Subject: wafer handling robot for our coater/developer track

Hello,

We need a small robot that fetches one 200 mm wafer (0.725 mm thick, 53 g) from the neighbouring station and sets it, centred, on a fixed stage, where our main arm collects it from behind. The return trip is the reverse. We expect to take 300 a year.

**Where it fits.** Our deck has two M4 threads 148 mm apart. The wafer's path runs midway between them, square to their line. The stage centre lies 71.5 mm in front of that line, and the pick-up centre 337 mm further forward. Two M5 threads lie 133.5 and 148.5 mm in front of the left M4 and 5 mm inward. At both places the wafer's back is 240.5 mm above the deck. With the arm in, the unit may take 290 mm of width and 230 mm of depth, hoses and leads aside. One fitter lifts it in, so 6 kg at most.

**Wafer access.** The neighbour leaves 20 mm free below the wafer; its supports stand in the far half, near the rim. Our main arm needs 6 mm below the wafer over a width of 50 mm.

**Supplies.** Air at 0.5 MPa, 0.7 at most, through two five-port valves; vacuum at -60 kPa; 24 V DC, 100 mA. Our controller runs the sequence. It needs a signal at each end of each movement and one for "wafer present", and waits 0.3 s after each end signal.

**What it must do.**
- Complete a transfer in 6 s.
- Accept wafers up to 3 mm off centre and leave them within 1 mm. Notch direction doesn't matter.
- Touch the wafer with no metal, and keep all drives below it.
- Survive being blocked while raising a wafer at full pressure, with nothing bent or dented.
- Restart without slamming after the air has been off.

Regards,
Track engineering

---

Heights are from the deck. Distances along the path are from the shoulder axis.

## Design decisions

**1. A folding arm covers 337 mm from a 230 mm deep unit.**
- A single straight slide needs a rail longer than its 337 mm travel, so it doesn't fit.
- Two equal links with a 2:1 belt between them carry the pad along a straight line, at 2 × L × sin(angle).
- With the shoulder under the stage centre, L would be 168.5 mm. Folded, that takes 168.5 + 12 for the elbow + 113 for half the stage = 293.5 mm, over the 290 allowed.
- I put the shoulder 66 mm in front of the stage centre. The reach is then 271 mm and L = 135.5 mm. The first link swings from -90° to +14.1°.
- The wafer turns by 104° on the way. Notch direction is free, so no further belt is needed to hold its heading.

**2. Air drives both axes.**
- Four end switches at 10 mA and a wafer sensor at 25 mA use 65 of the 100 mA. The rest gives 0.035 × 24 = 0.84 W.
- Even a small stepping motor takes several watts, so electric axes are out.
- Two five-port valves suit two double-acting axes with two end positions each.

**3. The lift carries the arm, and its stroke is 15 mm.**
- A lifting stage would serve only one end of the path, so the stage is fixed and the arm rises.
- The lowered pad is at 233.5, which is 7 mm under the wafer. The stage's centring horns end at 247, so a carried wafer needs more than 13.5 mm of lift.
- With the arm out, the shoulder end of the first link still lies under the stage wafer. Its top is at 224.5 and the wafer at 240.5, so the lift must stay under 16 mm.
- At 15 mm the wafer passes 1.5 mm over the horns, and the link stays 1.0 mm under a wafer on the stage.

**4. The caught pad sets the lift cylinder's bore at 12 mm.**
- At 0.7 MPa, less a fifth for the seals, it pushes 113 mm² × 0.7 × 0.8 = 63 N.
- The elbow bearings are 18.3 mm apart: 63 × 135.5 / 18.3 = 466 N each, against a static rating of about 590 N. A 16 mm bore would give 834 N.
- The shoulder bearings are 30 mm apart: 63 × 271 / 30 = 569 N, against about 840 N.
- The elbow shaft's 6 mm stub sees 63 × 135.5 / 21.2 mm³ = 403 MPa. The 0.3 mm fillet at its root about doubles that, to some 800 MPa. It is 17-4PH, aged to a yield of about 1,000 MPa.
- Beside its clamp bore the hand is 6 mm wide in all and 7 mm thick, and sees about 63 × 135.5 / 49 mm³ = 174 MPa. 7075-T6 yields at about 500 MPa.
- At 0.5 MPa the cylinder gives 45 N for a 20 N head. Two balance springs add 16 N at the bottom and 13 N at the top.
- Two 10 mm rods in long ball bushes guide the head. The piston rod is coupled through a floating collar, so it doesn't fight them. With the pad caught, each bush takes half of 63 × 271 = 17 N·m. That is 8.5 N·m, over the 7.2 N·m or so that catalogues allow at rest. The hose to the lift's up port therefore has a pressure regulator set to 0.5 MPa, of a type that lets the air back out; each bush then takes 45 N × 0.271 m / 2 = 6.1 N·m.

**5. Twin racks swing the arm, and the stops act on the shoulder shaft.**
- Two rack pistons of 14 mm bore turn a 20-tooth, module 1 pinion, one piston for each direction. Torque is 154 mm² × 0.5 MPa × 10 mm = 0.77 N·m, and the travel 18.2 mm.
- The pinion runs in the actuator and the shoulder shaft in a post on the roof. An Oldham coupling takes up the error between their axes.
- The coupling's upper hub is also the stop lever, so rack backlash stays out of the end positions. At 0.7 MPa it presses 1.08 N·m / 22 mm = 49 N on a stop screw. Two shock absorbers cushion the last 6°.
- At the stage, one degree moves the pad 4.6 mm, so fine-pitch (0.5 mm) screws set the ends.

**6. The belt lives in the first link, so the hand can be thin.**
- A fixed 34-tooth pulley on the post drives a 17-tooth pulley on the elbow shaft. The housing is closed and 26 mm thick.
- A roller on the belt's back sits on a slide with 4 mm of travel. A screw through the rear face tensions the belt with the link closed.
- The hand is 7 mm thick, in 7075, with a covered vacuum channel. Under the neighbour's wafer it, the pad and the 7 mm gap above them take 15 of the 20 mm.
- The pad's vacuum area is about 311 mm², so it grips with 311 × 0.06 = 18.7 N. The wafer weighs 0.52 N.

**7. The stage centres the wafer by its own weight.**
- Seven acetal horns surround a 200.8 mm pocket. Their ramps stand 30° off upright and reach 3.5 mm outward.
- The wafer slides on three PTFE balls at radii of 68, 92 and 92 mm. The wide pair makes a horn carry enough of the wafer to push it home.
- Horns and pins leave the rear open for the main arm.
- Two like bent sheets and a back plate carry the stage from the base, so lift forces don't pass through it.

**8. The head must be set level.**
- The gaps of 1.0 and 1.5 mm allow little tilt. The lift's foot stands on four jack screws and is drawn down by four more.
- The head's plates are located by dowel pairs, one in a round hole and one in a slot. The slot takes up the error in their distance, and the stops' blows can't shift the plates.

## Making, at 300 a year

The volume suits machining and sheet work without moulds or dies.
- **Base, back and stage plates:** milled from tooling plate, whose flat faces stay as sold; nickel finish.
- **Columns, head plates, first link:** milled 6061, black anodised. Each dowel hole and its slot are cut in one set-up.
- **Cylinder barrels:** milled 6061; bores honed, with lead-ins where seals enter.
- **Shafts, pistons, glands, spacers, balls:** turned. Bearing seats on the shafts are ground.
- **Pinion:** 42CrMo4, hobbed, nitrided, then ground on its seats.
- **Covers and stand sides:** laser cut; each stand side has one bend.
- **Wafer guides:** milled acetal.
- **Bought:** bearings, ball bushes, belt, seals, magnets, switches, wafer sensor, absorbers, speed controllers, pressure regulator, fittings, plugs and fasteners.

## Assembly

1. Build the cylinder and screw it to the right column. Dowel both columns to the foot, fit the bushes, and set the foot on the base.
2. Insert the balance springs and lower the lift plate's rods into the bushes. Tighten the rods once they run freely, then couple the piston rod.
3. Add floor and walls. Slide in the rotary actuator on its shelf from the right.
4. Build the roof with post, shaft, stop lever and stops on the bench, then lower it onto the walls.
5. Fit the arm plate with elbow and idler, then the belt, then the housing. Tension the belt.
6. Clamp the hand where the pad runs true.
7. Add speed controllers, covers, stand, stage, pressure regulator and leads. Set the regulator to 0.5 MPa. Level the pad to the stage within 0.3 mm, and set stops and switches.

## Check against the brief

- **Path and heights:** met; 271 + 66 = 337 mm, ball tops at 240.5.
- **Deck threads:** met; the base has M4 holes 148 mm apart, 71.5 mm behind the stage centre, and M5 slots 133.5 and 148.5 mm in front of the left one, 5 mm inward.
- **Width and depth, arm in:** met; about 256 × 204 mm of the 290 × 230 allowed.
- **Mass:** about 5.0 kg estimated; to be weighed.
- **Neighbour's 20 mm:** met; 15 used. The hand ends 14 mm past the wafer's centre, so it stays clear of the supports near the far rim.
- **Main arm's 6 mm:** met; 7.0 with our pad still under the wafer, over 62 mm of width centred on the path.
- **Current:** met; 65 of 100 mA.
- **Signals:** met; four end switches and a wafer sensor.
- **Transfer in 6 s:** to be tested. Two swings at 100°/s, two lifts at 50 mm/s and four waits take 2.1 + 0.6 + 1.2 = 3.9 s, which leaves 2.1 s for the vacuum.
- **Centring within 1 mm:** the pocket allows a 200.0 mm wafer 0.4 mm toward a horn and 0.8 mm toward the open mouth. A wafer 0.2 mm smaller can reach 1.0 mm there, which leaves no margin. This stays open: before release the guides must be redrawn for a pocket under 200.8 mm that still admits the largest wafer. The ramps catch a wafer 3 mm off; that it slides home is to be tested.
- **No metal on the wafer, drives below it:** met; PEEK, PTFE and acetal touch it. Both air drives sit under the roof plate, whose top rises to 213 at most, 27.5 mm below the wafer's back on the stage.
- **Caught pad:** to be tested. With the regulator at 0.5 MPa each of the lift's ball bushes takes 45 N × 0.271 m / 2 = 6.1 N·m, under the 7.2 N·m or so allowed. By the sums in decision 4 the arm's bearings, the elbow shaft and the hand hold even at 0.7 MPa. Before release the ball bushes must come through a caught pad undented with 0.7 MPa of supply.
- **Restart:** to be tested. Springs and seal friction can hold the vented head up, so its first stroke meets no back pressure. The controllers on all four ports therefore throttle both ways.

Trade-offs I accept: the small gaps at full lift depend on careful levelling, and must be measured with the arm in and out before release; the lift stroke can't be adjusted; the idler brings the belt's two spans to about 4 mm apart, and to about 1 mm at the end of its slide; and the swing switches trip shortly before the stops, so the controller's 0.3 s wait is needed.

Not accepted: the open lift gap and the arm can pinch, so the track's enclosure must guard them. This need is still missed: which panels close round the unit, and how opening one cuts its air, has to be settled with the track's engineers. The model doesn't have this guarding.

design.py (build123d, millimetres) builds the pieces and their assembly, and ends with product, the parts list, where each made piece names the folder of its shop programs. Its other words: bodies: what moves as one, the first standing still; joins: how the copies of a body hold; joints: a tree, each at 0 in the pose drawn; stops: copies that meet at the end of a range; couples: gears, screws, belts and cables; followers: pushed along until they touch; springs: their two ends; order: each copy with the way it comes from, and how far; show: about six seconds of the product at work; part_of: the larger machine; in_place: wound, tied or threaded where it sits; carries: the load of its use; yearly: how many are made in a year; spec: the ratings, loads, sizes and flows of such a product; drives: what moves each axis; tools: tool points with their payload; harnesses: wires and cables with their ends, holds and runs, cut to length. Part 1 of 4:

FILE: design.py
"""Air-driven 200 mm wafer transfer robot with its centring stage."""
import math

from build123d import *


UP, DOWN, RIGHT, LEFT, BACK, FRONT = (0, 0, 1), (0, 0, -1), (1, 0, 0), (-1, 0, 0), (0, 1, 0), (0, -1, 0)
LOW = (Align.CENTER, Align.CENTER, Align.MIN)
SIDES = (-1, 1)

# Screw threads and their holes
PITCH = {2: 0.4, 2.5: 0.45, 3: 0.5, 4: 0.7, 5: 0.8}
CLEAR = {2.5: 2.9, 3: 3.4, 4: 4.5, 5: 5.5}
COUNTERBORE, HEAD_SINK = {2.5: 5, 3: 6, 4: 8, 5: 9.5}, {2.5: 2.7, 3: 3.5, 4: 4.5, 5: 5.3}
CAP_HEAD = {2.5: (4.5, 2), 3: (5.5, 2.5), 4: (7, 3), 5: (8.5, 4)}  # diameter, key
PAN_HEAD = {2.5: (5, 2.1), 3: (5.6, 2.4)}  # diameter, height
WASHER, SPRING_WASHER = {3: (3.2, 7, 0.5), 4: (4.3, 9, 0.8)}, (4.1, 7.6, 0.9)
NUT = {3: (5.5, 2.4), 4: (7, 3.2), 5: (8, 2.5), 8: (10, 3)}  # across flats, height
DOWEL_D, DOWEL_L, DOWEL_HOLE, DOWEL_SINK = 3, 10, 6, 0.5  # ISO 2338 m6
DOWEL_PRESS = 2.98  # the reamer for the piece that keeps the dowel
DOWEL_SLOT = (4, 3.03)  # the second dowel of a pair slips into this slot
FINE = 0.75  # pitch of the bearing nut and the shock absorbers
SLIP = 0.04  # comes off a spigot that is put in by hand
SEAT = 0.015  # comes off the bore of a pressed bearing, N7
EDGE = 0.4  # broken edges
LEAD_IN = 0.5  # a side, at 30 degrees, where a seal enters a bore
LEAD_IN_L = LEAD_IN / math.tan(math.radians(30))
WAVE_WASHER = {16: (12.8, 15.6, 0.2, 0.9), 19: (15.3, 18.6, 0.25, 1)}  # bore, outside, sheet and fitted height, by the bearing's outside

# What the three pistons share; they run in honed, hard anodised bores, on a film of fluorinated grease
PISTON_PLAY, SEAL_GAP, SEAL_W = 0.2, 1.3, 2  # O-rings of cord 1.5
WEAR_T, WEAR_W, RING_GAP = 1, 3, 1
MAGNET_D, MAGNET_PLAY = 8, 0.1

# The wafer travels along Y on the line X = PATH_X, through the shoulder and the middle of the stage
PATH_X, STAGE_Y = -9, 66
LINK = 135.5
POSE = 2
STROKE = 15  # the wafer clears the horns, and the first link stays under a wafer on the pins
SWING_IN = round(math.degrees(math.asin(STAGE_Y / (2 * LINK))), 2)
SWING_OUT = -90

# Base plate
BASE_W, BASE_FRONT, BASE_BACK, BASE_T = 162, -38, 142, 8
BASE_CORNERS = (4, 2)  # front, back
BASE_SLOT, BASE_SLOTS = (12, 5.5), [(-69, -11), (-69, 4)]  # for M5 screws of the track
BASE_HOLES = [(s * 74, 137.5) for s in SIDES]
BASE_SPARE, BASE_SPARE_D = (34.5, 136), 3

# Foot, levelled by four jack screws and held down by four cap screws
FOOT_Z, FOOT_W, FOOT_D, FOOT_T = 13, 126, 67, 8
FOOT_SCREWS = [(sx * 57, sy * 7.5) for sx in SIDES for sy in SIDES]
JACKS = [(sx * 57, sy * 25) for sx in SIDES for sy in SIDES]
JACK_L = 25

# Guide columns; their own origin is under the guide rod
BODY_W, BODY_D, SHEET = 100, 70, 1.5
COLUMN_Z, COLUMN_H = FOOT_Z + FOOT_T, 66
GUIDE_X, COLUMN_OUT, LEFT_COLUMN_IN = 34, 16, 14.5
COLUMN_SCREW_Y, COLUMN_DOWEL = 22, (9, 14)
BUSH_D, BUSH_L, BUSH_Z = 19, 55, 8.5  # LM10LUU ball bush, greased, with a wiper at each end
BUSH_GROOVES = (18, 1.3, 44)  # root, width, span
GUIDE_D, GUIDE_L, GUIDE_CLEAR = 10, 83, 14  # the rods stay in the lower wipers at full lift
CLIP_T, CLIP_GROOVE, CLIP_SEAT = {8: 0.8, 19: 1}, {8: 0.9, 19: 1.1}, {8: 8.4, 19: 20}  # DIN 472, by the bore
CLIP_SHAPE = {8: (1.1, 2.4, 1, 2.4), 19: (2.2, 4.1, 2, 5)}  # back, lug, plier hole, gap
LIFT_PORT_Y, LIFT_PORT_Z = 20, 39  # M5 air ports
GALLERY_D, FEED_D, GALLERY_X = 3.3, 2.5, -13.5
PLUG_SINK, PLUG_THREAD = 6, 4.5  # M3 plugs on sealing washers
PORT_SEAL, PORT_SEAT = (4, 1), (6, 0.75)  # O-ring 4 x 1
CABLE_NOTCH = (8.5, 4)
COVER_SCREWS = [(s * 46.5, z) for s in SIDES for z in (9, 48)]
LOWER_WINDOW, LOWER_WINDOW_Z, WINDOW_R = (41, 46), 25, 5

# Lift cylinder, screwed to the right column, which feeds its two ports
BORE = 12  # no more force than the arm bears on its pad
BORE_Y = -5  # the bore lies toward the switches, which get 7 to 14 mT from its magnet
CYL_W, CYL_D, CYL_H, CYL_FLOOR = 32, 36, 57, 5
CYL_RELIEF = 0.5  # the barrel hangs clear of the foot, so that the column seats
CYL_GROOVE, CYL_RIB = (17, 1.5), 1
CYL_PORTS, CYL_PORT_D, CYL_PORT_SLANTS = [(-3, 8), (2, LIFT_PORT_Z)], 2, (0, 10)  # the upper one slants toward the bore
CYL_MOUTH = LIFT_PORT_Z - CYL_PORT_D  # the bore ends under the upper port, so that no seal crosses it
CYL_SCREWS = [(-13.8, 21), (-13.8, 32), (12.5, 12), (12.5, 45)]  # the front pair passes between bore and switch grooves, below the gland
CYL_SINK = 6.5  # undone, the screws stay clear of the left column
BUMPER, BUMPER_GAP = (7, 11, 1), 2
PISTON_H, PISTON_NOSE, PISTON_BODY = 21, 10.4, (3.5, 15)
PISTON_SEAL, SEAL_AT, WEAR_AT = (9, 1.5), 12, 6.5
LIFT_MAGNET, LIFT_WELL = 6, 9.8  # its length, and the depth of its well
PISTON_Z = COLUMN_Z + CYL_FLOOR + BUMPER[2]
GLAND_D, GLAND_SPIGOT, GLAND_FLANGE, GLAND_H = 14, 6, 19, 11
GLAND_Z = PISTON_Z + PISTON_H + STROKE + BUMPER[2]
GLAND_SEAL, GLAND_ROOT, GLAND_SEAL_AT = (11, 1.5), 11.6, 2.5
ROD_D, ROD_SEAL, ROD_BUSH = 6, (6, 1.5), (6.04, 8, 6)  # bush ISO 3547
ROD_FIT, ROD_CHROME = 0.016, 0.01  # off the diameter to the middle of f7, and the plating a side
ROD_GROUND = ROD_D - ROD_FIT - 2 * ROD_CHROME
ROD_STUD, ROD_RELIEF, ROD_TAPER = 6, 1.5, (5.2, 1.5)  # M4; the gland goes on over the taper at this end
ROD_FLATS, ROD_FLATS_AT = 5, (3, 8)  # across, and from the rod's end
LIFT_SWITCH, LIFT_SWITCH_EAR, LIFT_SWITCH_CORNER = (7, 7.5, 27), (8.5, 4, 10), 2
LIFT_SWITCH_X, LIFT_SWITCH_LEAD, LIFT_SWITCH_LAMP = 7.25, -7, 6.5  # from its screw
LIFT_SWITCH_BOSS = (5, 1)  # round the lead
LIFT_SWITCH_TRAVEL = 4  # each switch senses under its lead, and is slid until it trips 1 before the stroke's end, at any threshold of 3 to 6 mT
LIFT_SWITCH_SCREWS = [(-11.5, 15.5), (11.5, 25)]

# Two springs in the left column carry 16 N of the head's 20 N when it is down, and 13 N when it is up
SPRING_WIRE, SPRING_D, SPRING_COILS, SPRING_FREE = 0.7, 9, 32, 120
SPRING_Y, SPRING_POCKET, SPRING_GUIDE = 22, (10, 48), (7, 45)

# Lift plate and the head that rides on it
HEAD_W = 98
LIFT_Z, LIFT_T = COLUMN_Z + COLUMN_H + 1, 8
SPRING_Z = COLUMN_Z + COLUMN_H - SPRING_POCKET[1]
FLOAT_WEB, FLOAT_NECK, FLOAT_HEAD, FLOAT_H, FLOAT_PLAY, FLOAT_ROOM = 3, 5.6, 11, 7, 0.6, 12
FLOAT_END_PLAY = 0.2  # between the collar and the lift plate, whose load keeps it down on the washer
FLOAT_WASHER = (3.2, 9, 0.8)  # ISO 7093, between rod and plate
FLOOR_Z, DECK_T, WALL_T, WALL_H = LIFT_Z + LIFT_T, 5, 6, 92
WALL_Z = FLOOR_Z + DECK_T
ROOF_Z = WALL_Z + WALL_H
HEAD_TOP = ROOF_Z + DECK_T
WALL_Y = (BODY_D - WALL_T) / 2
FLOOR_SCREWS = [(x, s * 24.5) for x in (-4, 27) for s in SIDES]  # a ball-end key reaches them through the windows, and the head lifts off whole
FLOOR_DOWELS = [(s * 42, s * 12) for s in SIDES]
WALL_SCREW, WALL_SCREW_X, WALL_SCREW_Y = 2.5, 38, 31.5  # their counterbores keep 1 to the plates' edges
WALL_DOWEL_X, WALL_DOWEL_L, WALL_DOWEL_HOLE = 45, 8, 4.5
WALL_SCREWS, WALL_DOWELS = [[(sx * x, sy * y) for sx in SIDES for sy in SIDES] for x, y in ((WALL_SCREW_X, WALL_SCREW_Y), (WALL_DOWEL_X, WALL_Y))]
UPPER_WINDOW, UPPER_WINDOW_AT = (45, 33), (11.5, 22.5)
SHELF_Z, SHELF_T, SHELF_SCREW_X, SHELF_SINK = 140, 8, 25.5, 3
SHELF_GROOVE, SHELF_GAP = (6, 1.5), 0.5  # the shelf is screwed into the front wall's groove, and its rear tongue floats
SHELF_PLAY, SHELF_LEAD = 0.1, 1.8  # off the tongues' thickness, and the bevel of the end that goes in first
SHELF_GROOVE_Z = SHELF_Z + SHELF_T / 2 - WALL_Z
SIDE_SCREW_Z, SIDE_NOTCH = (110, 183), 50
LABEL, LABEL_AT, LABEL_CORNER = (56, 31, 0.2), (1, 171), 1.5

# Twin-rack rotary actuator: air on the front piston swings the arm out, on the rear one in; its own origin is in the pinion's middle
BARREL_D, BARREL_H, BARREL_ENDS = 40, 34, (-37.5, 40.5)
BARREL_EDGE = 2.5
BARREL_LABEL, BARREL_LABEL_X, LABEL_MARGIN = (40, 22, 0.2), -10, 0.25  # it lies flush, as the switch slides over it
BARREL_BOSS = (22, 3)  # the shelf's pilot
ROTARY_Z = SHELF_Z - BARREL_H / 2
END_CAP_T, PORT_BLOCK_T, PORT_BLOCK_SINK = 4, 20.5, 6
ROTARY_PORT_Y = 12.5  # M5 air ports
VENT_SLOT, VENT_D = (5, 1.5), 2  # they join and vent the rooms behind the pistons
CAP_SCREWS = [(sy * 14.5, sz * 11.5) for sy in SIDES for sz in SIDES]
CAP_SEAL, CAP_SEAT = (15, 1.5), (18, 1.15)
BARREL_SCREWS = [(sx * 13, sy * 13) for sx in SIDES for sy in SIDES]
MODULE, TEETH, PRESSURE_ANGLE, BACKLASH = 1, 20, 20, 0.04
PITCH_R = MODULE * TEETH / 2  # each rack's pitch line is its piston's axis
PINION_FACE, PINION_NECK, PINION_ROOM, PINION_HOLE, PINION_TOP = 14, 10, 23, 14, 33
PINION_BEARING, PINION_SEAT = (8, 16, 5), 11  # 688: the upper one is pressed against a shoulder, the lower slides on a wave washer
PINION_WASHER_Z = -PINION_SEAT - PINION_BEARING[2] - WAVE_WASHER[PINION_BEARING[1]][3]
RACK_BORE, RACK_ENDS, RACK_FLAT, RACK_GAPS = 14, (-27, 31), 44, 11
RACK_MIDDLE = -2 * 360 / TEETH  # the swing at which the pistons stand side by side
RACK_SEAL, RACK_SEAL_X, RACK_WEAR_X = (11, 1.5), 28, 24.5
RACK_PLAY = 0.4  # off the pistons, which the teeth press sideways onto their wear rings
RACK_MAGNET, RACK_WELL = 3, 7  # its length, and the depth of its well
RETAINER, RETAINER_SCREW_X = (42, 26, 3.5), 16
SWING_SWITCH, SWING_SWITCH_X = (25, 4, 3.5), (14.5, 15.5)  # front (out), back (in); each senses 9 from its tip, and trips within the cushion stroke
HOLDER, HOLDER_X, HOLDER_DROP, CLAMP = (7.5, 5, 16), 18, 8.5, (6, 0.8, 14)
HOLDER_HEEL, HOLDER_RELIEF, HOLDER_TOP, HOLDER_SLOT = 2, 0.3, 3, (3.6, 3.96)

# Oldham coupling, which lets pinion and shoulder shaft stand a little out of line
KEY, KEY_SCREW_L = (2, 8), 5
KEY_DEPTH, KEYWAY_DEPTH = 1.2, 1  # DIN 6885, a tight fit, P9, in shaft and hub
COUPLING_D, TONGUE = 20, (5, 3.2)
HUB_SPACER = (8.1, 10.5, 5)  # stands on the bearing's inner ring
DRIVE_Z, DRIVE_H, DRIVE_KEY = ROTARY_Z + PINION_SEAT + PINION_BEARING[2] + HUB_SPACER[2], 9, 6
DISC_T, DISC_BORE, DISC_SLOT, DISC_FLOAT = 8, 9, 3.5, 0.5

# Stop lever, which is the coupling's upper hub, and under the roof its stop screws and shock absorbers
LEVER_Z, LEVER_H, LEVER_KEY = DRIVE_Z + DRIVE_H + DISC_T + DISC_FLOAT, 9.5, 4.5
LEVER_JAW, LEVER_SCREW_X = 11.5, 7.5  # slit clamp
FAN_R, FAN_ROOT, RIM_R, RIM_H = 27, 4.5, 18, 12
FAN = (90 - SWING_OUT, 270 - SWING_IN)  # each end of the rim stands square to its stop screw at the end of the swing
CUSHION = 6  # degrees; the fan's flanks stand square to the absorbers half way through them
STOP_X, STOP_Y, STOP_BLOCK, STOP_BOLT_Y = -23, 22, (12, 56, 33), 10
STOP_D, STOP_PITCH, STOP_L = 5, 0.5, 35
ABSORBER_Z, STOP_Z = LEVER_Z + LEVER_KEY, 179
ABSORBER_D, ABSORBER_L, ABSORBER_STROKE, ABSORBER_ROD, ABSORBER_CAP = 8, 30, 4, 2.5, (6, 2.5)

# Shoulder post with the fixed pulley, and the shoulder shaft
POST_D, POST_DROP, POST_FLANGE, POST_FLANGE_H, POST_SCREW_R = 23, 18, 36, 10, 15
POST_BORE = 16
BOLT_ANGLES = (45, 135, 225, 315)
SHOULDER_BEARING, SHOULDER_COLLAR = (10, 19, 5), 12.5  # 6800: the upper one is pressed in, the lower slides under a wave washer
POST_SLIDE = SHOULDER_BEARING[2] + WAVE_WASHER[SHOULDER_BEARING[1]][3]
BELT_PITCH, BELT_W, BELT_TEETH, BELT_BACK, BELT_LAND = 3, 6, 119, 0.8, 0.38  # round-tooth 3 mm
BELT_TOOTH, GROOVE_PLAY = (0.85, 1.15, 15), 0.005  # crown radius, height, flank angle; the pulleys' grooves have the same form, without backlash
FIXED_TEETH, ELBOW_TEETH, PULLEY_FACE = 34, 17, 7
POST_H = POST_FLANGE_H + PULLEY_FACE
SHAFT_FLANGE, SHAFT_FLANGE_T, SHAFT_SCREW_R = 24, 5, 9
SHAFT_THREAD, SHAFT_TAIL, SPACER_BORE, NUT_SPACER_T = 9, 11.5, 10.2, 1.5  # over two full turns of thread stand beyond the nut's locking ring
BEARING_NUT, NUT_FACE, NUT_SLOT = (18, 5.2), 13.5, (3, 2)  # DIN 981 size 0, with a locking ring

# First link; its own origin is on the shoulder axis, in its underside
ARM_Z, ARM_H, ARM_R, ARM_EDGE = HEAD_TOP + 0.5, 26, (22.5, 12), 1.5
ARM_PLATE_R, ARM_PLATE_T, ARM_PLATE_PLAY = (21.5, 11), 7, 0.2  # the plate is free in its rebate, and two dowels line up the elbow's bearings
ARM_POCKET_R, ARM_POCKET_H = (19.5, 10), 20
ARM_BOSSES, ARM_BOSS = [(60, 7), (116, -2.5)], (8, 7)  # each has a screw and a dowel, so far apart
ARM_BOSS_H = ARM_POCKET_H - 0.3  # the bosses stay clear of the housing, so that the plate seats on its rim alone
ARM_DOWEL_OUT, ARM_DOWEL_HOLE = 3, 3.3
ELBOW_BEARING, ELBOW_RECESS = (8, 16, 5), 0.8  # 688: the lower one is pressed in up to its flange, the upper slides under a wave washer
BEARING_FLANGE, BEARING_BALL, BEARING_RECESS = (18, 1.1), 2, 18.5  # F688
ELBOW_LIP = (10, 1)  # the housing's hole and thickness over the washer
ELBOW_WASHER_Z = ARM_H - ELBOW_LIP[1] - WAVE_WASHER[ELBOW_BEARING[1]][3]
ELBOW_SPAN = (ELBOW_RECESS + ELBOW_BEARING[2], ELBOW_WASHER_Z - ELBOW_BEARING[2])  # pulley, flange and the shaft's collar fill it between the inner rings
ELBOW_COLLAR, ELBOW_STUB, ELBOW_ROOT = 10.5, 6, 0.3  # the hand sits on the stub, outside the preload's way
ELBOW_FLANGE, ELBOW_FLANGE_BORE, ELBOW_HUB = (18.5, 0.8), 8.2, 13
ELBOW_KEY_Z, ELBOW_SCREW_Z, ELBOW_SCREW_L = 11, 7.6, 3
ELBOW_CENTRE = (4.25, 2, 3.5)  # mouth, pilot, depth: centre hole DIN 332 A2
IDLER_BEARING, IDLER_HEAD, IDLER_SLOT = (6, 13, 5), (8, 1.5), (1.2, 0.8)  # two 686
ROLLER_D, ROLLER_LIP = 21, (11.5, 1)  # it runs on the belt's back, and is 1.3 times the elbow pulley
SLIDE_X, SLIDE_Y, SLIDE_TRAVEL, IDLER_Y = 36, 3.5, 4, 4.2  # the middle of the slide's way, and where a belt of the true length sets it
SLIDE_ENDS, SLIDE_W, SLIDE_T, SLIDE_CORNER, SLIDE_BOSS = (-5, 12), 13, 3.5, 2.5, 7.5
SLIDE_Z, SLIDE_SCREW_X, SLIDE_SINK = 4, 8, 2.5  # with the arm out, the clamp screw stands clear of the roof
TENSION_Z, TENSION_L, TENSION_HOLE = 5.2, 8, 2.5  # an M2 screw pushes the slide, through the link's rear face
GAUGE_X = 50  # from the idler: here a gauge pin reaches the middle of a span
BELT_Z = HEAD_TOP + POST_FLANGE_H + PULLEY_FACE / 2 - ARM_Z
ELBOW_COLLAR_Z = (BELT_Z + PULLEY_FACE / 2 + ELBOW_FLANGE[1], ELBOW_SPAN[1])

# Second link with the vacuum pad; its own origin is on the elbow axis, in its underside
HAND_GAP, HAND_BOSS = 1, 8.8
HAND_Z = ARM_Z + ARM_H + HAND_GAP
HUB_ENDS, HUB_W, HAND_T = (-18, 10), 12, 7
BLADE_W, PALM_D = 10, 28
HUB_BLEND = 3.5  # the cutter's radius between blade and hub
CLAMP_X, CLAMP_Z, CLAMP_SLIT, HAND_SCREW_L = 6.5, 3, 1, 3
VACUUM_X, VACUUM_Z, VACUUM_D = -14, 4, 2
STRIP_W, STRIP_T = 5, 0.5
PAD_WELL, PAD_RING, PAD_RELIEF = 9, (13, 22), 0.5
PAD_D, PAD_T, PAD_SINK = 26, 2, 1

# Stand: two like side sheets with their flanges to the left, and a back plate
STAND_T, STAND_FOOT, STAND_FLANGE = 2, 0.5, 17
STAND_FRONT, STAND_BACK, STAND_KNEE = 36, 133, 42
STAND_HOLE_D, STAND_HOLE_Y, STAND_HOLE_Z = 32, 92, [52 + 46 * k for k in range(4)]
TIE_HOLE_D, TIE_HOLES = 4, [(48 + 8.7 * k, 49 + 51 * k) for k in range(4)]
STAND_SCREW_Y = (42, 75, 108)
FLANGE_SCREW_X, FLANGE_SCREW_Y, FLANGE_HOLE_D = -11, (76, 108), 4
STAND_X = (PATH_X - BASE_W / 2, PATH_X + BASE_W / 2 + STAND_T)  # the sheets' right faces
BACK_T, BACK_Z, BACK_SCREW_Z = 6, (21, 217), (57, 119, 181)
BACK_Y = STAND_BACK - BACK_T / 2
EARTH_AT, SADDLE_AT, SADDLE = (67, 37), (67, 123), (14, 9.5, 8.5)
BACK_MOUNTS = [(-32, 133), (-32, 157)]
MOUNT, MOUNT_EYE_T, MOUNT_BRIDGE, MOUNT_SLOT, MOUNT_BAR = (20, 8, 5), 1.5, 11, 3.6, (5.5, 2.5)

# Centring stage; its own origin is under the wafer's middle
STAGE_Z, STAGE_T, STAGE_R, STAGE_FLATS = 221, 8, 113, 200
STAGE_TOP, STAND_BEND = STAGE_Z + STAGE_T, STAGE_Z - 2 * STAND_T
MOUTH_X, MOUTH_Y, MOUTH_SLANT, MOUTH_R = -46, -12, 15, 8
STAGE_SPARE, STAGE_SPARE_D = (33, 86), 8
SPARE_PIN = (80, 224)  # radius, angle: a second place for the front pin
POCKET_D = 200.8  # wafer pocket 200
GUIDE_R, GUIDE_H, GUIDE_SCREW_R, GUIDE_SINK = 112, 8.5, 107, 4
HORN_H, HORN_SPAN, HORN_LEAD, HORN_SLOPE, HORN_EDGE, HORN_ROOT = 18, 2, 3.5, 30, 1.5, 1.5
LONG_GUIDE, SHORT_GUIDE = (180, 120, (-45, 0, 45), (-59, -30, 30, 59)), (30, 60, (-15, 15), (-29, 0, 29))  # middle, span, screws, horns
PIN_BALL, PIN_H, PIN_L = 6, 11.5, 26
SHORT_PIN_L = 18  # the right pin ends within the plate and has its nut on top
BALL_H, BALL_BORE, PIN_SPIGOT, PIN_WIRE, PIN_PLAIN = 5.5, (2, 4), (2.06, 3.7), 2.7, 8
PIN_BARB = (1.7, 2.1, 0.6)  # root, height and width of a sharp groove in the spigot, into which the ball's PTFE flows
PINS = [(68, 221), (92, 112), (92, 0)]  # radius, angle; set wide, so that a horn bears enough of the wafer to push it home
SENSOR, SENSOR_X, SENSOR_EAR_T, SENSOR_SCREW_Y, SENSOR_LEAD_Y = (12, 33, 9.5), -53, 5, 20, 10
SENSOR_SLOT = (31, 8)  # the sensor's plug passes

# Speed controllers and plugs
TUBE_D, LEAD_D, FITTING_D, COLLAR_D, COLLAR_NECK = 4, 3, 9.9, 8, 6
BANJO, PORT_GASKET, GASKET_GAP = (3.5, 12.5), (5, 7.8, 0.6), 0.5
ELBOW_H, ELBOW_REACH, SWIVEL_OFFSET, SWIVEL_REACH, RELEASE_L = 8.5, 17, 13, 20, 4
LIFT_VALVE_TURNS, SWING_VALVE_TURN = (35, 62), 10
INLINE_L, INLINE_D, INLINE_COLLAR, INLINE_AT, INLINE_TURN = 38, 10.5, 3.5, (82, 93.5, 5.5), 35
INLINE_SEAMS = (6, 14.5)  # from its middle, each way
REGULATOR_D, REGULATOR_ENDS, REGULATOR_REACH, REGULATOR_TUBE = 14, (-5, 12), 13, 10  # it keeps the ball bushes within their rating when the pad is caught
BARB_H, BARB_REACH, PLUG_GASKET = 3.5, 8, (3, 5.6, 0.6)
PLUG_PITCH, PLUG_L, PLUG_T, BARED = 2.54, 14, 4.5, 14
TIE_W, TIE_T, TIE_HEAD, LOOM_D = 2.5, 1, (4, 5), 10
MARKER_FLAG, MARKER_AT, SHRINK = (25, 8, 0.6), 13, 0.7
HANK_R, HANK_TIE_AT, HANK_TIE_W = 39, 103, 3.6
HANK_WAIST = (16, 7)


# ---------------------------------------------------------------- features

def at(point, way=UP, across=None):
    """The place at point whose Z points along way."""
    return Plane(origin=point, x_dir=across, z_dir=way).location


def polar(radius, angle):
    return radius * math.cos(math.radians(angle)), radius * math.sin(math.radians(angle))


def level(points, z):
    return [(x, y, z) for x, y in points]


def turned(*steps):
    """Half section of a turned shape, from (diameter, height) corners."""
    return Face(Wire.make_polygon([(d / 2, 0, z) for d, z in steps]))


def sink(points, way, *steps):
    """Cuts a round hole of (diameter, depth) corners at each point, going in along way."""
    floor = [(0, steps[-1][1])] if steps[-1][0] else []
    cutter = Solid.revolve(turned((0, 0), *steps, *floor), 360, Axis.Z)
    add([cutter.moved(at(point, way)) for point in points], mode=Mode.SUBTRACT)


def bore(points, way, d, depth):
    sink(points, way, (d, 0), (d, depth))


def socket(points, way, d, depth):
    """A bore with a lead-in, for a bearing, a bush or a spigot."""
    sink(points, way, (d + 2 * EDGE, 0), (d, EDGE), (d, depth))


def drill(points, way, d, depth):
    sink(points, way, (d, 0), (d, depth), (0, depth + 0.3 * d))


def tap(points, way, m, depth):
    """A blind thread, drilled three pitches deeper."""
    core, deep = m - PITCH[m], depth + 3 * PITCH[m]
    sink(points, way, (m, 0), (m, depth), (core, depth), (core, deep), (0, deep + 0.3 * core))


def counterbore(points, way, m, head, depth):
    sink(points, way, (COUNTERBORE[m], 0), (COUNTERBORE[m], head), (CLEAR[m], head), (CLEAR[m], depth))


def countersink(points, way, m, depth):
    sink(points, way, (2.24 * m, 0), (CLEAR[m], (2.24 * m - CLEAR[m]) / 2), (CLEAR[m], depth))


def gallery(point, way, reach):
    """An air passage to a cross hole at the depth reach; its sunk mouth is tapped for a plug."""
    threaded, length = PLUG_SINK + PLUG_THREAD, reach + 1.5
    sink([point], way, (COUNTERBORE[3], 0), (COUNTERBORE[3], PLUG_SINK), (3, PLUG_SINK), (3, threaded), (FEED_D, threaded), (FEED_D, length), (0, length + 0.3 * FEED_D))


def groove(place, inner, outer, width):
    ring = Solid.revolve(turned((inner, 0), (outer, 0), (outer, width), (inner, width)), 360, Axis.Z)
    add(ring.moved(place), mode=Mode.SUBTRACT)


def block(xs, ys, zs, mode=Mode.ADD):
    with Locations((sum(xs) / 2, sum(ys) / 2, sum(zs) / 2)):
        Box(abs(xs[1] - xs[0]), abs(ys[1] - ys[0]), abs(zs[1] - zs[0]), mode=mode)


def about(size):
    return -size / 2, size / 2


def keyseat(d, z):
    """Seat of a 2 x 2 x 8 key on the -X side of a shaft."""
    with BuildSketch(Plane((KEY_DEPTH - d / 2, 0, z), UP, LEFT)) as seat:
        SlotOverall(KEY[1], KEY[0])
    extrude(seat.sketch, amount=KEY_DEPTH, mode=Mode.SUBTRACT)


def dowel_seats(points, way, depth):
    """For a pair of dowels: a reamed hole, and a slot that points at it and takes up the error in their distance."""
    hole, slot = map(Vector, points)
    drill([hole], way, DOWEL_D, depth)
    with BuildSketch(Plane(slot, hole - slot, way)) as seat:
        SlotOverall(*DOWEL_SLOT)
    extrude(seat.sketch, amount=depth, mode=Mode.SUBTRACT)


def keyed_bore(d, ends):
    """A hub's bore, with its keyway on the -X side."""
    bore([(0, 0, ends[0])], UP, d, ends[1] - ends[0])
    block((-d / 2 - KEYWAY_DEPTH, 0), about(KEY[0]), ends, Mode.SUBTRACT)


def piston_grooves(way, d, seal, rings):
    """For the seal and the wear rings of a piston in the bore d; their middles lie so far along way."""
    for middle, depth, width in [(seal, SEAL_GAP, SEAL_W), *[(ring, WEAR_T, WEAR_W + 0.1) for ring in rings]]:
        groove(at((0, 0, 0), way) * Pos(Z=middle - width / 2), d - 2 * depth, d, width)


def magnet_well(point, way, depth, magnet):
    """A well for a magnet of that length, with the groove of its circlip."""
    width = CLIP_GROOVE[MAGNET_D] + MAGNET_PLAY
    bore([point], way, MAGNET_D + MAGNET_PLAY, depth)
    groove(at(point, way) * Pos(Z=depth - magnet - width), MAGNET_D, CLIP_SEAT[MAGNET_D], width)


def sector(radius, start, end):
    with BuildSketch() as outline:
        with BuildLine():
            rim = CenterArc((0, 0), radius, start, end - start)
            Polyline(rim @ 1, (0, 0), rim @ 0)
        make_face()
    return outline.sketch


def tongue(z, angle):
    with BuildSketch(Plane.XY.offset(z)) as outline:
        Circle(COUPLING_D / 2)
        Rectangle(2 * COUPLING_D, TONGUE[0] - SLIP, rotation=angle, mode=Mode.INTERSECT)
    return outline.sketch


def link_outline(radii, z=0):
    """Two circles a link apart and their tangents."""
    slant = math.degrees(math.acos((radii[0] - radii[1]) / LINK))
    (ax, ay), (bx, by) = polar(radii[0], slant), polar(radii[1], slant)
    with BuildSketch(Plane.XY.offset(z)) as outline:
        with BuildLine():
            ThreePointArc((ax, ay), (-radii[0], 0), (ax, -ay))
            Line((ax, -ay), (LINK + bx, -by))
            ThreePointArc((LINK + bx, -by), (LINK + radii[1], 0), (LINK + bx, by))
            Line((LINK + bx, by), (ax, ay))
        make_face()
    return outline.sketch


def pulley_radius(teeth):
    return teeth * BELT_PITCH / (2 * math.pi)


def tooth_form(play=0, foot=0):
    """Foot, end of the flank and crown of half a belt tooth, each across the tooth and in from the belt's land."""
    radius, height, angle = BELT_TOOTH
    across, deeper = polar(radius + play, angle)
    depth = height - radius + deeper
    return (across + (depth - foot) * math.tan(math.radians(angle)), foot), (across, depth), (0, height + play)


def pulley_outline(teeth, z):
    tips = pulley_radius(teeth) - BELT_LAND
    right, left = [[(-depth, s * across) for across, depth in tooth_form(GROOVE_PLAY, -BELT_LAND)] for s in SIDES]
    with BuildSketch() as gap:
        with BuildLine():
            Polyline(right[1], right[0], left[0], left[1])
            ThreePointArc(left[1], left[2], right[1])
        make_face()
    with BuildSketch(Plane.XY.offset(z)) as outline:
        Circle(tips)
        with PolarLocations(tips, teeth):
            add(gap.sketch, mode=Mode.SUBTRACT)
        fillet([v for v in outline.vertices() if math.hypot(v.X, v.Y) > tips - 0.01], 0.2)
    return outline.sketch


def knurl(d, z):
    with BuildSketch(Plane.XY.offset(z)) as outline:
        Circle(d / 2)
        with PolarLocations(d / 2, round(2.4 * d)):
            Circle(0.25, mode=Mode.SUBTRACT)
    return outline.sketch


# ---------------------------------------------------------------- base and lift

def make_base_plate():
    with BuildPart() as plate:
        block(about(BASE_W), (BASE_FRONT, BASE_BACK), (0, BASE_T))
        for end, corner in zip((0, -1), BASE_CORNERS):
            chamfer(plate.edges().filter_by(Axis.Z).group_by(Axis.Y)[end], corner)
        chamfer(plate.edges().group_by(Axis.Z)[-1], EDGE)
        with BuildSketch():
            with Locations(BASE_SLOTS):
                SlotOverall(*BASE_SLOT)
        extrude(amount=BASE_T, mode=Mode.SUBTRACT)
        bore(level(BASE_HOLES, 0), UP, CLEAR[4], BASE_T)
        bore([(*BASE_SPARE, 0)], UP, BASE_SPARE_D, BASE_T)
        bore([(x - PATH_X, y, 0) for x, y in FOOT_SCREWS], UP, 4, BASE_T)
        bore([(s * GUIDE_X - PATH_X, 0, 0) for s in SIDES], UP, GUIDE_CLEAR, BASE_T)
        for s in SIDES:
            tap([(s * BASE_W / 2, y, BASE_T / 2) for y in STAND_SCREW_Y], (-s, 0, 0), 3, 9)
    return plate.part


def make_foot():
    with BuildPart() as foot:
        Box(FOOT_W, FOOT_D, FOOT_T, align=LOW)
        chamfer(foot.edges().filter_by(Axis.Z), EDGE)
        bore(level(FOOT_SCREWS, 0), UP, CLEAR[4], FOOT_T)
        bore(level(JACKS, 0), UP, 4, FOOT_T)
        bore([(s * GUIDE_X, 0, 0) for s in SIDES], UP, GUIDE_CLEAR, FOOT_T)
        counterbore(level(COLUMN_SCREWS, 0), UP, 4, HEAD_SINK[4], FOOT_T)
        drill(level(COLUMN_DOWELS, FOOT_T), DOWN, DOWEL_PRESS, DOWEL_HOLE)
    return foot.part


def guide_column(side, inner):
    """A column with the seat of its ball bush; side is the way to its outer face."""
    with BuildPart() as column:
        block((side * COLUMN_OUT, -side * inner), about(FOOT_D), (0, COLUMN_H))
        chamfer(column.edges().filter_by(Axis.Z), EDGE)
        bore([(0, 0, 0)], UP, GUIDE_CLEAR, BUSH_Z)
        socket([(0, 0, COLUMN_H)], DOWN, BUSH_D, COLUMN_H - BUSH_Z)
        groove(at((0, 0, BUSH_Z + BUSH_L)), BUSH_D - 1, CLIP_SEAT[BUSH_D], CLIP_GROOVE[BUSH_D])
        dowel_seats([(side * COLUMN_DOWEL[0], s * COLUMN_DOWEL[1], 0) for s in SIDES], UP, DOWEL_HOLE)
        for s in SIDES:
            tap([(0, s * COLUMN_SCREW_Y, 0)], UP, 4, 10)
            tap([(x - side * GUIDE_X, s * FOOT_D / 2, z) for x, z in COVER_SCREWS if x * side > 0], (0, -s, 0), 3, 6)
    return column.part


def make_left_column():
    with BuildPart() as column:
        add(guide_column(-1, LEFT_COLUMN_IN))
        socket([(0, s * SPRING_Y, COLUMN_H) for s in SIDES], DOWN, *SPRING_POCKET)
        bore([(-COLUMN_OUT, y, z) for y, z in CYL_SCREWS], RIGHT, CLEAR[3], COLUMN_OUT + LEFT_COLUMN_IN)  # a key reaches the cylinder's screws
    return column.part

def make_right_column():
    inner = GUIDE_X - CYL_W / 2
    ports = [(COLUMN_OUT, s * LIFT_PORT_Y, LIFT_PORT_Z) for s in SIDES]
    feeds = [(-inner, y, z) for y, z in CYL_PORTS]
    riser = [(GALLERY_X, -LIFT_PORT_Y, 0)]
    with BuildPart() as column:
        add(guide_column(1, inner))
        tap(ports, LEFT, 5, 6)
        # Galleries: the front port leads under the piston, the rear port over it
        drill(ports, LEFT, GALLERY_D, COLUMN_OUT - GALLERY_X + 1)
        drill(riser, UP, GALLERY_D, LIFT_PORT_Z - 0.5)
        bore(riser, UP, *PORT_SEAT)
        for s, (y, z) in zip(SIDES, CYL_PORTS):
            gallery((GALLERY_X, s * FOOT_D / 2, z), (0, -s, 0), FOOT_D / 2 - s * y)
        bore(feeds, RIGHT, CYL_PORT_D, inner + GALLERY_X)
        bore(feeds, RIGHT, *PORT_SEAT)
        tap([(-inner, y, z) for y, z in CYL_SCREWS], RIGHT, 3, 9)
        block((-inner, COLUMN_OUT), (-FOOT_D / 2, CABLE_NOTCH[0] - FOOT_D / 2), (0, CABLE_NOTCH[1]), Mode.SUBTRACT)  # the switch leads leave here
    return column.part


def lower_cover(window):
    with BuildPart() as cover:
        with BuildSketch(Plane.XZ):
            with Locations((0, (COLUMN_H - FOOT_T) / 2)):
                RectangleRounded(BODY_W, COLUMN_H + FOOT_T, 1)
            with Locations(COVER_SCREWS):
                Circle(CLEAR[3] / 2, mode=Mode.SUBTRACT)
            if window:
                with Locations((0, LOWER_WINDOW_Z)):
                    RectangleRounded(*LOWER_WINDOW, WINDOW_R, mode=Mode.SUBTRACT)
        extrude(amount=SHEET)
    return cover.part


def make_front_cover():
    return lower_cover(window=True)


def make_rear_cover():
    return lower_cover(window=False)


def make_lift_barrel():
    seat, mouth = COLUMN_Z + CYL_H - GLAND_Z - GLAND_SPIGOT, CYL_H - CYL_MOUTH
    with BuildPart() as barrel:
        block(about(CYL_W), about(CYL_D), (CYL_RELIEF, CYL_H))
        chamfer(barrel.edges().filter_by(Axis.Z), EDGE)
        for s in SIDES:  # switch grooves
            block((s * CYL_RIB / 2, s * CYL_GROOVE[0] / 2), (-CYL_D / 2, CYL_GROOVE[1] - CYL_D / 2), (0, CYL_H), Mode.SUBTRACT)
        sink([(0, BORE_Y, CYL_H)], DOWN, (GLAND_FLANGE + 2 * EDGE, 0), (GLAND_FLANGE, EDGE), (GLAND_FLANGE, seat),
             (GLAND_D + 2 * LEAD_IN, seat), (GLAND_D, seat + LEAD_IN_L), (GLAND_D, mouth),
             (BORE + 2 * LEAD_IN, mouth), (BORE, mouth + LEAD_IN_L), (BORE, CYL_H - CYL_FLOOR))
        groove(at((0, BORE_Y, GLAND_Z + GLAND_H - COLUMN_Z)), GLAND_FLANGE - 1, CLIP_SEAT[GLAND_FLANGE], CLIP_GROOVE[GLAND_FLANGE])
        with Locations(CYL_FEEDS):
            Cylinder(CYL_PORT_D / 2, CYL_W, mode=Mode.SUBTRACT)
        counterbore([(-CYL_W / 2, y, z) for y, z in CYL_SCREWS], RIGHT, 3, CYL_SINK, CYL_W)
        tap([(x, -CYL_D / 2, z) for x, z in LIFT_SWITCH_SCREWS], BACK, 3, 6.5)
    return barrel.part


def make_lift_piston():
    d, (low, high) = BORE - PISTON_PLAY, PISTON_BODY
    with BuildPart() as piston:
        revolve(turned((0, 0), (PISTON_NOSE, 0), (PISTON_NOSE, low), (d, low), (d, high), (PISTON_NOSE, high + 1.5), (PISTON_NOSE, PISTON_H), (0, PISTON_H)), Axis.Z)
        piston_grooves(UP, BORE, SEAL_AT, [WEAR_AT])
        magnet_well((0, 0, 0), UP, LIFT_WELL, LIFT_MAGNET)
        tap([(0, 0, PISTON_H)], DOWN, 4, ROD_STUD + 1)
    return piston.part


def make_piston_rod():
    length, (shoulder, taper) = LIFT_Z - FLOAT_WASHER[2] - PISTON_Z - PISTON_H, ROD_TAPER
    with BuildPart() as rod:
        revolve(turned(*shank(4, ROD_STUD), (4, -ROD_RELIEF), (3, -ROD_RELIEF), (3, 0), (shoulder, 0),
                       (ROD_GROUND, taper), (ROD_GROUND, length - 0.2), (ROD_GROUND - 0.4, length), (0, length)), Axis.Z)
        for s in SIDES:  # spanner flats, which never pass the seal
            block(about(ROD_D), (s * ROD_FLATS / 2, s * ROD_D), [length - z for z in ROD_FLATS_AT], Mode.SUBTRACT)
        tap([(0, 0, length)], DOWN, 3, 9.5)
    return rod.part


def make_rod_gland():
    d, flange, clear = GLAND_D - SLIP, GLAND_FLANGE - 0.1, ROD_D + 0.3
    with BuildPart() as gland:
        revolve(turned((clear, 0), (d - 0.6, 0), (d, 0.3), (d, GLAND_SPIGOT), (flange, GLAND_SPIGOT), (flange, GLAND_H), (clear, GLAND_H)), Axis.Z)
        socket([(0, 0, GLAND_H)], DOWN, *ROD_BUSH[1:])
        for inner, outer in ((GLAND_ROOT, GLAND_D), (ROD_D, ROD_D + 2 * SEAL_GAP)):
            groove(at((0, 0, GLAND_SEAL_AT - SEAL_W / 2)), inner, outer, SEAL_W)
    return gland.part


def make_ring(inner, outer, height):
    with BuildPart() as ring:
        Cylinder(outer / 2, height, align=LOW)
        Cylinder(inner / 2, height, align=LOW, mode=Mode.SUBTRACT)
    return ring.part


def make_bumper():
    with BuildPart() as bumper:
        add(make_ring(*BUMPER))
        block((0, BORE), about(BUMPER_GAP), (0, BUMPER[2]), Mode.SUBTRACT)  # lets the air onto the middle of the seated piston
    return bumper.part


def wear_ring(d):
    with BuildPart() as ring:
        add(make_ring(d - 2 * WEAR_T, d - SLIP, WEAR_W))
        block((-d, 0), about(RING_GAP), (0, WEAR_W), Mode.SUBTRACT)
    return ring.part


def make_wear_ring():
    return wear_ring(BORE)


def make_rack_wear_ring():
    return wear_ring(RACK_BORE)


def make_guide_rod():
    with BuildPart() as rod:
        Cylinder(GUIDE_D / 2, GUIDE_L, align=LOW)
        chamfer(rod.edges().filter_by(GeomType.CIRCLE), EDGE)
        tap([(0, 0, GUIDE_L)], DOWN, 5, 9)
    return rod.part


def make_balance_spring():
    return make_ring(SPRING_D - 2 * SPRING_WIRE, SPRING_D, LIFT_Z - SPRING_Z)


def make_spring_guide():
    d, length = SPRING_GUIDE
    with BuildPart() as guide:
        revolve(turned((0, -length), (d - 2, -length), (d, 3 - length), (d, 0), (0, 0)), Axis.Z)
        tap([(0, 0, 0)], DOWN, 3, 9)
    return guide.part


def make_lift_plate():
    rods = [(s * GUIDE_X, 0) for s in SIDES]
    with BuildPart() as plate:
        Box(HEAD_W, BODY_D, LIFT_T, align=LOW)
        chamfer(plate.edges().filter_by(Axis.Z, reverse=True), EDGE)
        counterbore(level(rods, LIFT_T), DOWN, 5, HEAD_SINK[5], LIFT_T)  # the rods line up in their bushes before they are tightened
        countersink(level(SPRINGS, LIFT_T), DOWN, 3, LIFT_T)
        sink([(0, BORE_Y, 0)], UP, (FLOAT_NECK + FLOAT_PLAY, 0), (FLOAT_NECK + FLOAT_PLAY, FLOAT_WEB), (FLOAT_ROOM, FLOAT_WEB), (FLOAT_ROOM, LIFT_T))
        bore(level(FLOOR_SCREWS, 0), UP, 4, LIFT_T)
        drill(level(FLOOR_DOWELS, LIFT_T), DOWN, DOWEL_PRESS, DOWEL_HOLE)
        tap([(HEAD_W / 2, s * LIFT_PORT_Y, LIFT_T / 2) for s in SIDES], LEFT, 4, 6)
    return plate.part


def make_float_collar():
    neck = FLOAT_WEB + FLOAT_END_PLAY
    with BuildPart() as collar:
        revolve(turned((0, 0), (FLOAT_NECK, 0), (FLOAT_NECK, neck), (FLOAT_HEAD, neck), (FLOAT_HEAD, FLOAT_H), (0, FLOAT_H)), Axis.Z)
        countersink([(0, 0, FLOAT_H)], DOWN, 3, FLOAT_H)
    return collar.part


# ---------------------------------------------------------------- head

def make_floor_plate():
    with BuildPart() as plate:
        Box(HEAD_W, BODY_D, DECK_T, align=LOW)
        chamfer(plate.edges().filter_by(Axis.Z, reverse=True), EDGE)
        counterbore(level(WALL_SCREWS, 0), UP, WALL_SCREW, HEAD_SINK[WALL_SCREW], DECK_T)
        bore(level(FLOOR_SCREWS, 0), UP, CLEAR[4], DECK_T)
        dowel_seats(level(FLOOR_DOWELS, 0), UP, DECK_T)
        bore(level(WALL_DOWELS, 0), UP, DOWEL_PRESS, DECK_T)
    return plate.part


def make_roof_plate():
    with BuildPart() as plate:
        Box(HEAD_W, BODY_D, DECK_T, align=LOW)
        chamfer(plate.edges().filter_by(Axis.Z, reverse=True), EDGE)
        counterbore(level(WALL_SCREWS, DECK_T), DOWN, WALL_SCREW, HEAD_SINK[WALL_SCREW], DECK_T)
        socket([(PATH_X, 0, DECK_T)], DOWN, POST_D, DECK_T)
        bore(level(WALL_DOWELS + STOP_DOWELS, 0), UP, DOWEL_PRESS, DECK_T)
        bore([(PATH_X + x, y, 0) for x, y in POST_SCREWS], UP, CLEAR[3], DECK_T)
        countersink(level(STOP_BOLTS, DECK_T), DOWN, 4, DECK_T)
    return plate.part


def head_wall():
    width, depth = SHELF_GROOVE
    with BuildPart() as wall:
        Box(HEAD_W, WALL_T, WALL_H, align=LOW)
        with BuildSketch(Plane.XZ):
            with Locations(UPPER_WINDOW_AT):
                RectangleRounded(*UPPER_WINDOW, WINDOW_R)
        extrude(amount=WALL_T, both=True, mode=Mode.SUBTRACT)
        chamfer(wall.faces().sort_by(Axis.Y)[0].edges(), EDGE)
        for z, way in ((0, UP), (WALL_H, DOWN)):
            tap([(s * WALL_SCREW_X, WALL_Y - WALL_SCREW_Y, z) for s in SIDES], way, WALL_SCREW, 7)
            dowel_seats([(s * WALL_DOWEL_X, 0, z) for s in SIDES], way, WALL_DOWEL_HOLE)
        block(about(HEAD_W), (WALL_T / 2 - depth, WALL_T / 2), [SHELF_GROOVE_Z + z for z in about(width)], Mode.SUBTRACT)
        for s in SIDES:
            tap([(s * HEAD_W / 2, 0, z - WALL_Z) for z in SIDE_SCREW_Z], (-s, 0, 0), 3, 5.5)
    return wall.part


def make_front_wall():
    with BuildPart() as wall:
        add(head_wall())
        counterbore([(s * SHELF_SCREW_X, -WALL_T / 2, SHELF_GROOVE_Z) for s in SIDES], BACK, 3, SHELF_SINK, WALL_T)
    return wall.part


def make_rear_wall():
    with BuildPart() as wall:  # its window reaches the rear switch
        mirror(head_wall(), Plane.XZ)
    return wall.part


def make_side_cover():
    height = HEAD_TOP - FLOOR_Z
    with BuildPart() as cover:
        with BuildSketch(Plane.YZ):
            with Locations((0, height / 2)):
                RectangleRounded(BODY_D, height, 1)
            RectangleRounded(SIDE_NOTCH, 2 * (SHELF_Z - FLOOR_Z) + 1, 1, mode=Mode.SUBTRACT)
            for z in SIDE_SCREW_Z:
                with Locations((WALL_Y, z - FLOOR_Z)):
                    Circle(CLEAR[3] / 2, mode=Mode.SUBTRACT)
                with Locations((-BODY_D / 2, z - FLOOR_Z)):
                    SlotCenterToCenter(WALL_T, CLEAR[3], mode=Mode.SUBTRACT)
        extrude(amount=SHEET / 2, both=True)
    return cover.part


def label(width, height, thick):
    with BuildPart() as plate:
        with BuildSketch(Plane.XZ):
            RectangleRounded(width, height, LABEL_CORNER)
        extrude(amount=thick)
    return plate.part


def make_name_plate():
    return label(*LABEL)


def make_actuator_label():
    return label(*BARREL_LABEL)


def make_shelf():
    (groove_w, groove_d), width, between = SHELF_GROOVE, HEAD_W - 2 * SHELF_GAP, BODY_D - 2 * WALL_T
    reach = between / 2 + groove_d
    with BuildPart() as shelf:
        Box(width, between - 2 * SHELF_GAP, SHELF_T, align=LOW)
        block(about(width), (-reach, reach - SHELF_GAP), [SHELF_T / 2 + z for z in about(groove_w - SHELF_PLAY)])
        with BuildSketch(Plane.XZ) as side:
            Rectangle(width, SHELF_T, align=(Align.CENTER, Align.MIN))
            chamfer(side.vertices().group_by(Axis.X)[0], SHELF_LEAD)
        extrude(amount=reach, both=True, mode=Mode.INTERSECT)
        socket([(PATH_X, 0, 0)], UP, BARREL_BOSS[0], SHELF_T)
        counterbore([(PATH_X + x, y, SHELF_T) for x, y in BARREL_SCREWS], DOWN, 3, HEAD_SINK[3], SHELF_T)
        tap([(s * SHELF_SCREW_X, -reach, SHELF_T / 2) for s in SIDES], BACK, 3, 10)
    return shelf.part


# ---------------------------------------------------------------- rotary actuator

def barrel_section(x):
    with BuildSketch(Plane.YZ.offset(x)) as section:
        Rectangle(BARREL_D, BARREL_H)
        chamfer(section.vertices(), BARREL_EDGE)
    return section.sketch


def make_rotary_barrel():
    (left, right), (boss, boss_h) = BARREL_ENDS, BARREL_BOSS
    length, seat, room = right - left, PINION_BEARING[1] - SEAT, BARREL_H / 2 + PINION_SEAT
    shoulder = room + PINION_BEARING[2]
    with BuildPart() as barrel:
        extrude(barrel_section(left), amount=length)
        Cylinder((boss - SLIP) / 2, BARREL_H / 2 + boss_h, align=LOW)
        sink([(left, y, 0) for y in RACK_Y], RIGHT, (RACK_BORE, 0), (RACK_BORE, length - LEAD_IN_L), (RACK_BORE + 2 * LEAD_IN, length))
        sink([(0, 0, -BARREL_H / 2)], UP, (PINION_ROOM + 2 * EDGE, 0), (PINION_ROOM, EDGE), (PINION_ROOM, room),
             (seat + 2 * EDGE, room), (seat, room + EDGE), (seat, shoulder), (PINION_HOLE, shoulder), (PINION_HOLE, BARREL_H + boss_h))
        for s, end in zip(SIDES, BARREL_ENDS):
            tap([(end, y, z) for y, z in CAP_SCREWS], (-s, 0, 0), 3, 7)
            tap([(HOLDER_X, s * BARREL_D / 2, sz * HOLDER_DROP) for sz in SIDES], (0, -s, 0), 2.5, 5)
            tap([(s * RETAINER_SCREW_X, 0, -BARREL_H / 2)], UP, 3, 6)
        tap(level(BARREL_SCREWS, BARREL_H / 2), DOWN, 3, 7)
        with BuildSketch(Plane((BARREL_LABEL_X, -BARREL_D / 2, 0), RIGHT, BACK)):
            RectangleRounded(*[side + 2 * LABEL_MARGIN for side in BARREL_LABEL[:2]], LABEL_CORNER + LABEL_MARGIN)
        extrude(amount=BARREL_LABEL[2], mode=Mode.SUBTRACT)
    return barrel.part


def make_port_block():
    ports = [(PORT_BLOCK_T, s * ROTARY_PORT_Y, 0) for s in SIDES]
    with BuildPart() as cap:
        extrude(barrel_section(0), amount=PORT_BLOCK_T)
        bore([(0, y, 0) for y in RACK_Y], RIGHT, *CAP_SEAT)
        tap(ports, LEFT, 5, 6)
        bore(ports, LEFT, FEED_D, PORT_BLOCK_T)
        counterbore([(PORT_BLOCK_T, y, z) for y, z in CAP_SCREWS], LEFT, 3, PORT_BLOCK_SINK, PORT_BLOCK_T)
    return cap.part


def make_end_cap():
    with BuildPart() as cap:
        extrude(barrel_section(-END_CAP_T), amount=END_CAP_T)
        with BuildSketch(Plane.YZ):
            SlotCenterToCenter(2 * PITCH_R, VENT_SLOT[0])
        extrude(amount=-VENT_SLOT[1], mode=Mode.SUBTRACT)
        bore([(0, 0, 0)], LEFT, VENT_D, END_CAP_T)
        countersink([(-END_CAP_T, y, z) for y, z in CAP_SCREWS], RIGHT, 3, END_CAP_T)
    return cap.part


def make_rack_piston():
    """Its teeth face +Y, and its origin is on its axis, at the middle gap."""
    pitch, flank = math.pi * MODULE, math.tan(math.radians(PRESSURE_ANGLE))
    half, (left, right) = pitch / 4 + BACKLASH / 2, RACK_ENDS
    with BuildPart() as piston:
        with BuildSketch(Plane.YZ.offset(left)):
            Circle((RACK_BORE - RACK_PLAY) / 2)
        extrude(amount=right - left)
        chamfer(piston.edges().filter_by(GeomType.CIRCLE), EDGE)
        piston_grooves(RIGHT, RACK_BORE, RACK_SEAL_X, [s * RACK_WEAR_X for s in SIDES])
        magnet_well((right, 0, 0), LEFT, RACK_WELL, RACK_MAGNET)
        block(about(RACK_FLAT), (MODULE, RACK_BORE), about(RACK_BORE), Mode.SUBTRACT)
        with BuildSketch():
            with GridLocations(pitch, 0, RACK_GAPS, 1):
                Polygon(*[(s * (half + y * flank), y) for s, y in ((-1, -1.25 * MODULE), (1, -1.25 * MODULE), (1, 1.5 * MODULE), (-1, 1.5 * MODULE))], align=None)
        extrude(amount=RACK_BORE, both=True, mode=Mode.SUBTRACT)
    return piston.part


def pinion_outline():
    angle = math.radians(PRESSURE_ANGLE)
    base, root, tip = PITCH_R * math.cos(angle), PITCH_R - 1.25 * MODULE, PITCH_R + MODULE
    at_base = (math.pi * MODULE / 2 - BACKLASH) / (2 * PITCH_R) + math.tan(angle) - angle
    radii = [base + (tip - base) * k / 5 for k in range(6)]
    flank = [(r, math.degrees(at_base - math.tan(math.acos(base / r)) + math.acos(base / r))) for r in radii]
    step, foot = 360 / TEETH, flank[0][1]
    with BuildSketch() as outline:
        with BuildLine():
            for middle in (step * k for k in range(TEETH)):
                for s in SIDES:
                    Line(polar(root, middle + s * foot), polar(base, middle + s * foot))
                    Spline([polar(r, middle + s * a) for r, a in flank])
                ThreePointArc(*[polar(tip, middle + s * flank[-1][1]) for s in (-1, 0, 1)])
                ThreePointArc(*[polar(root, middle + a) for a in (foot, step / 2, step - foot)])
        make_face()
    return outline.sketch
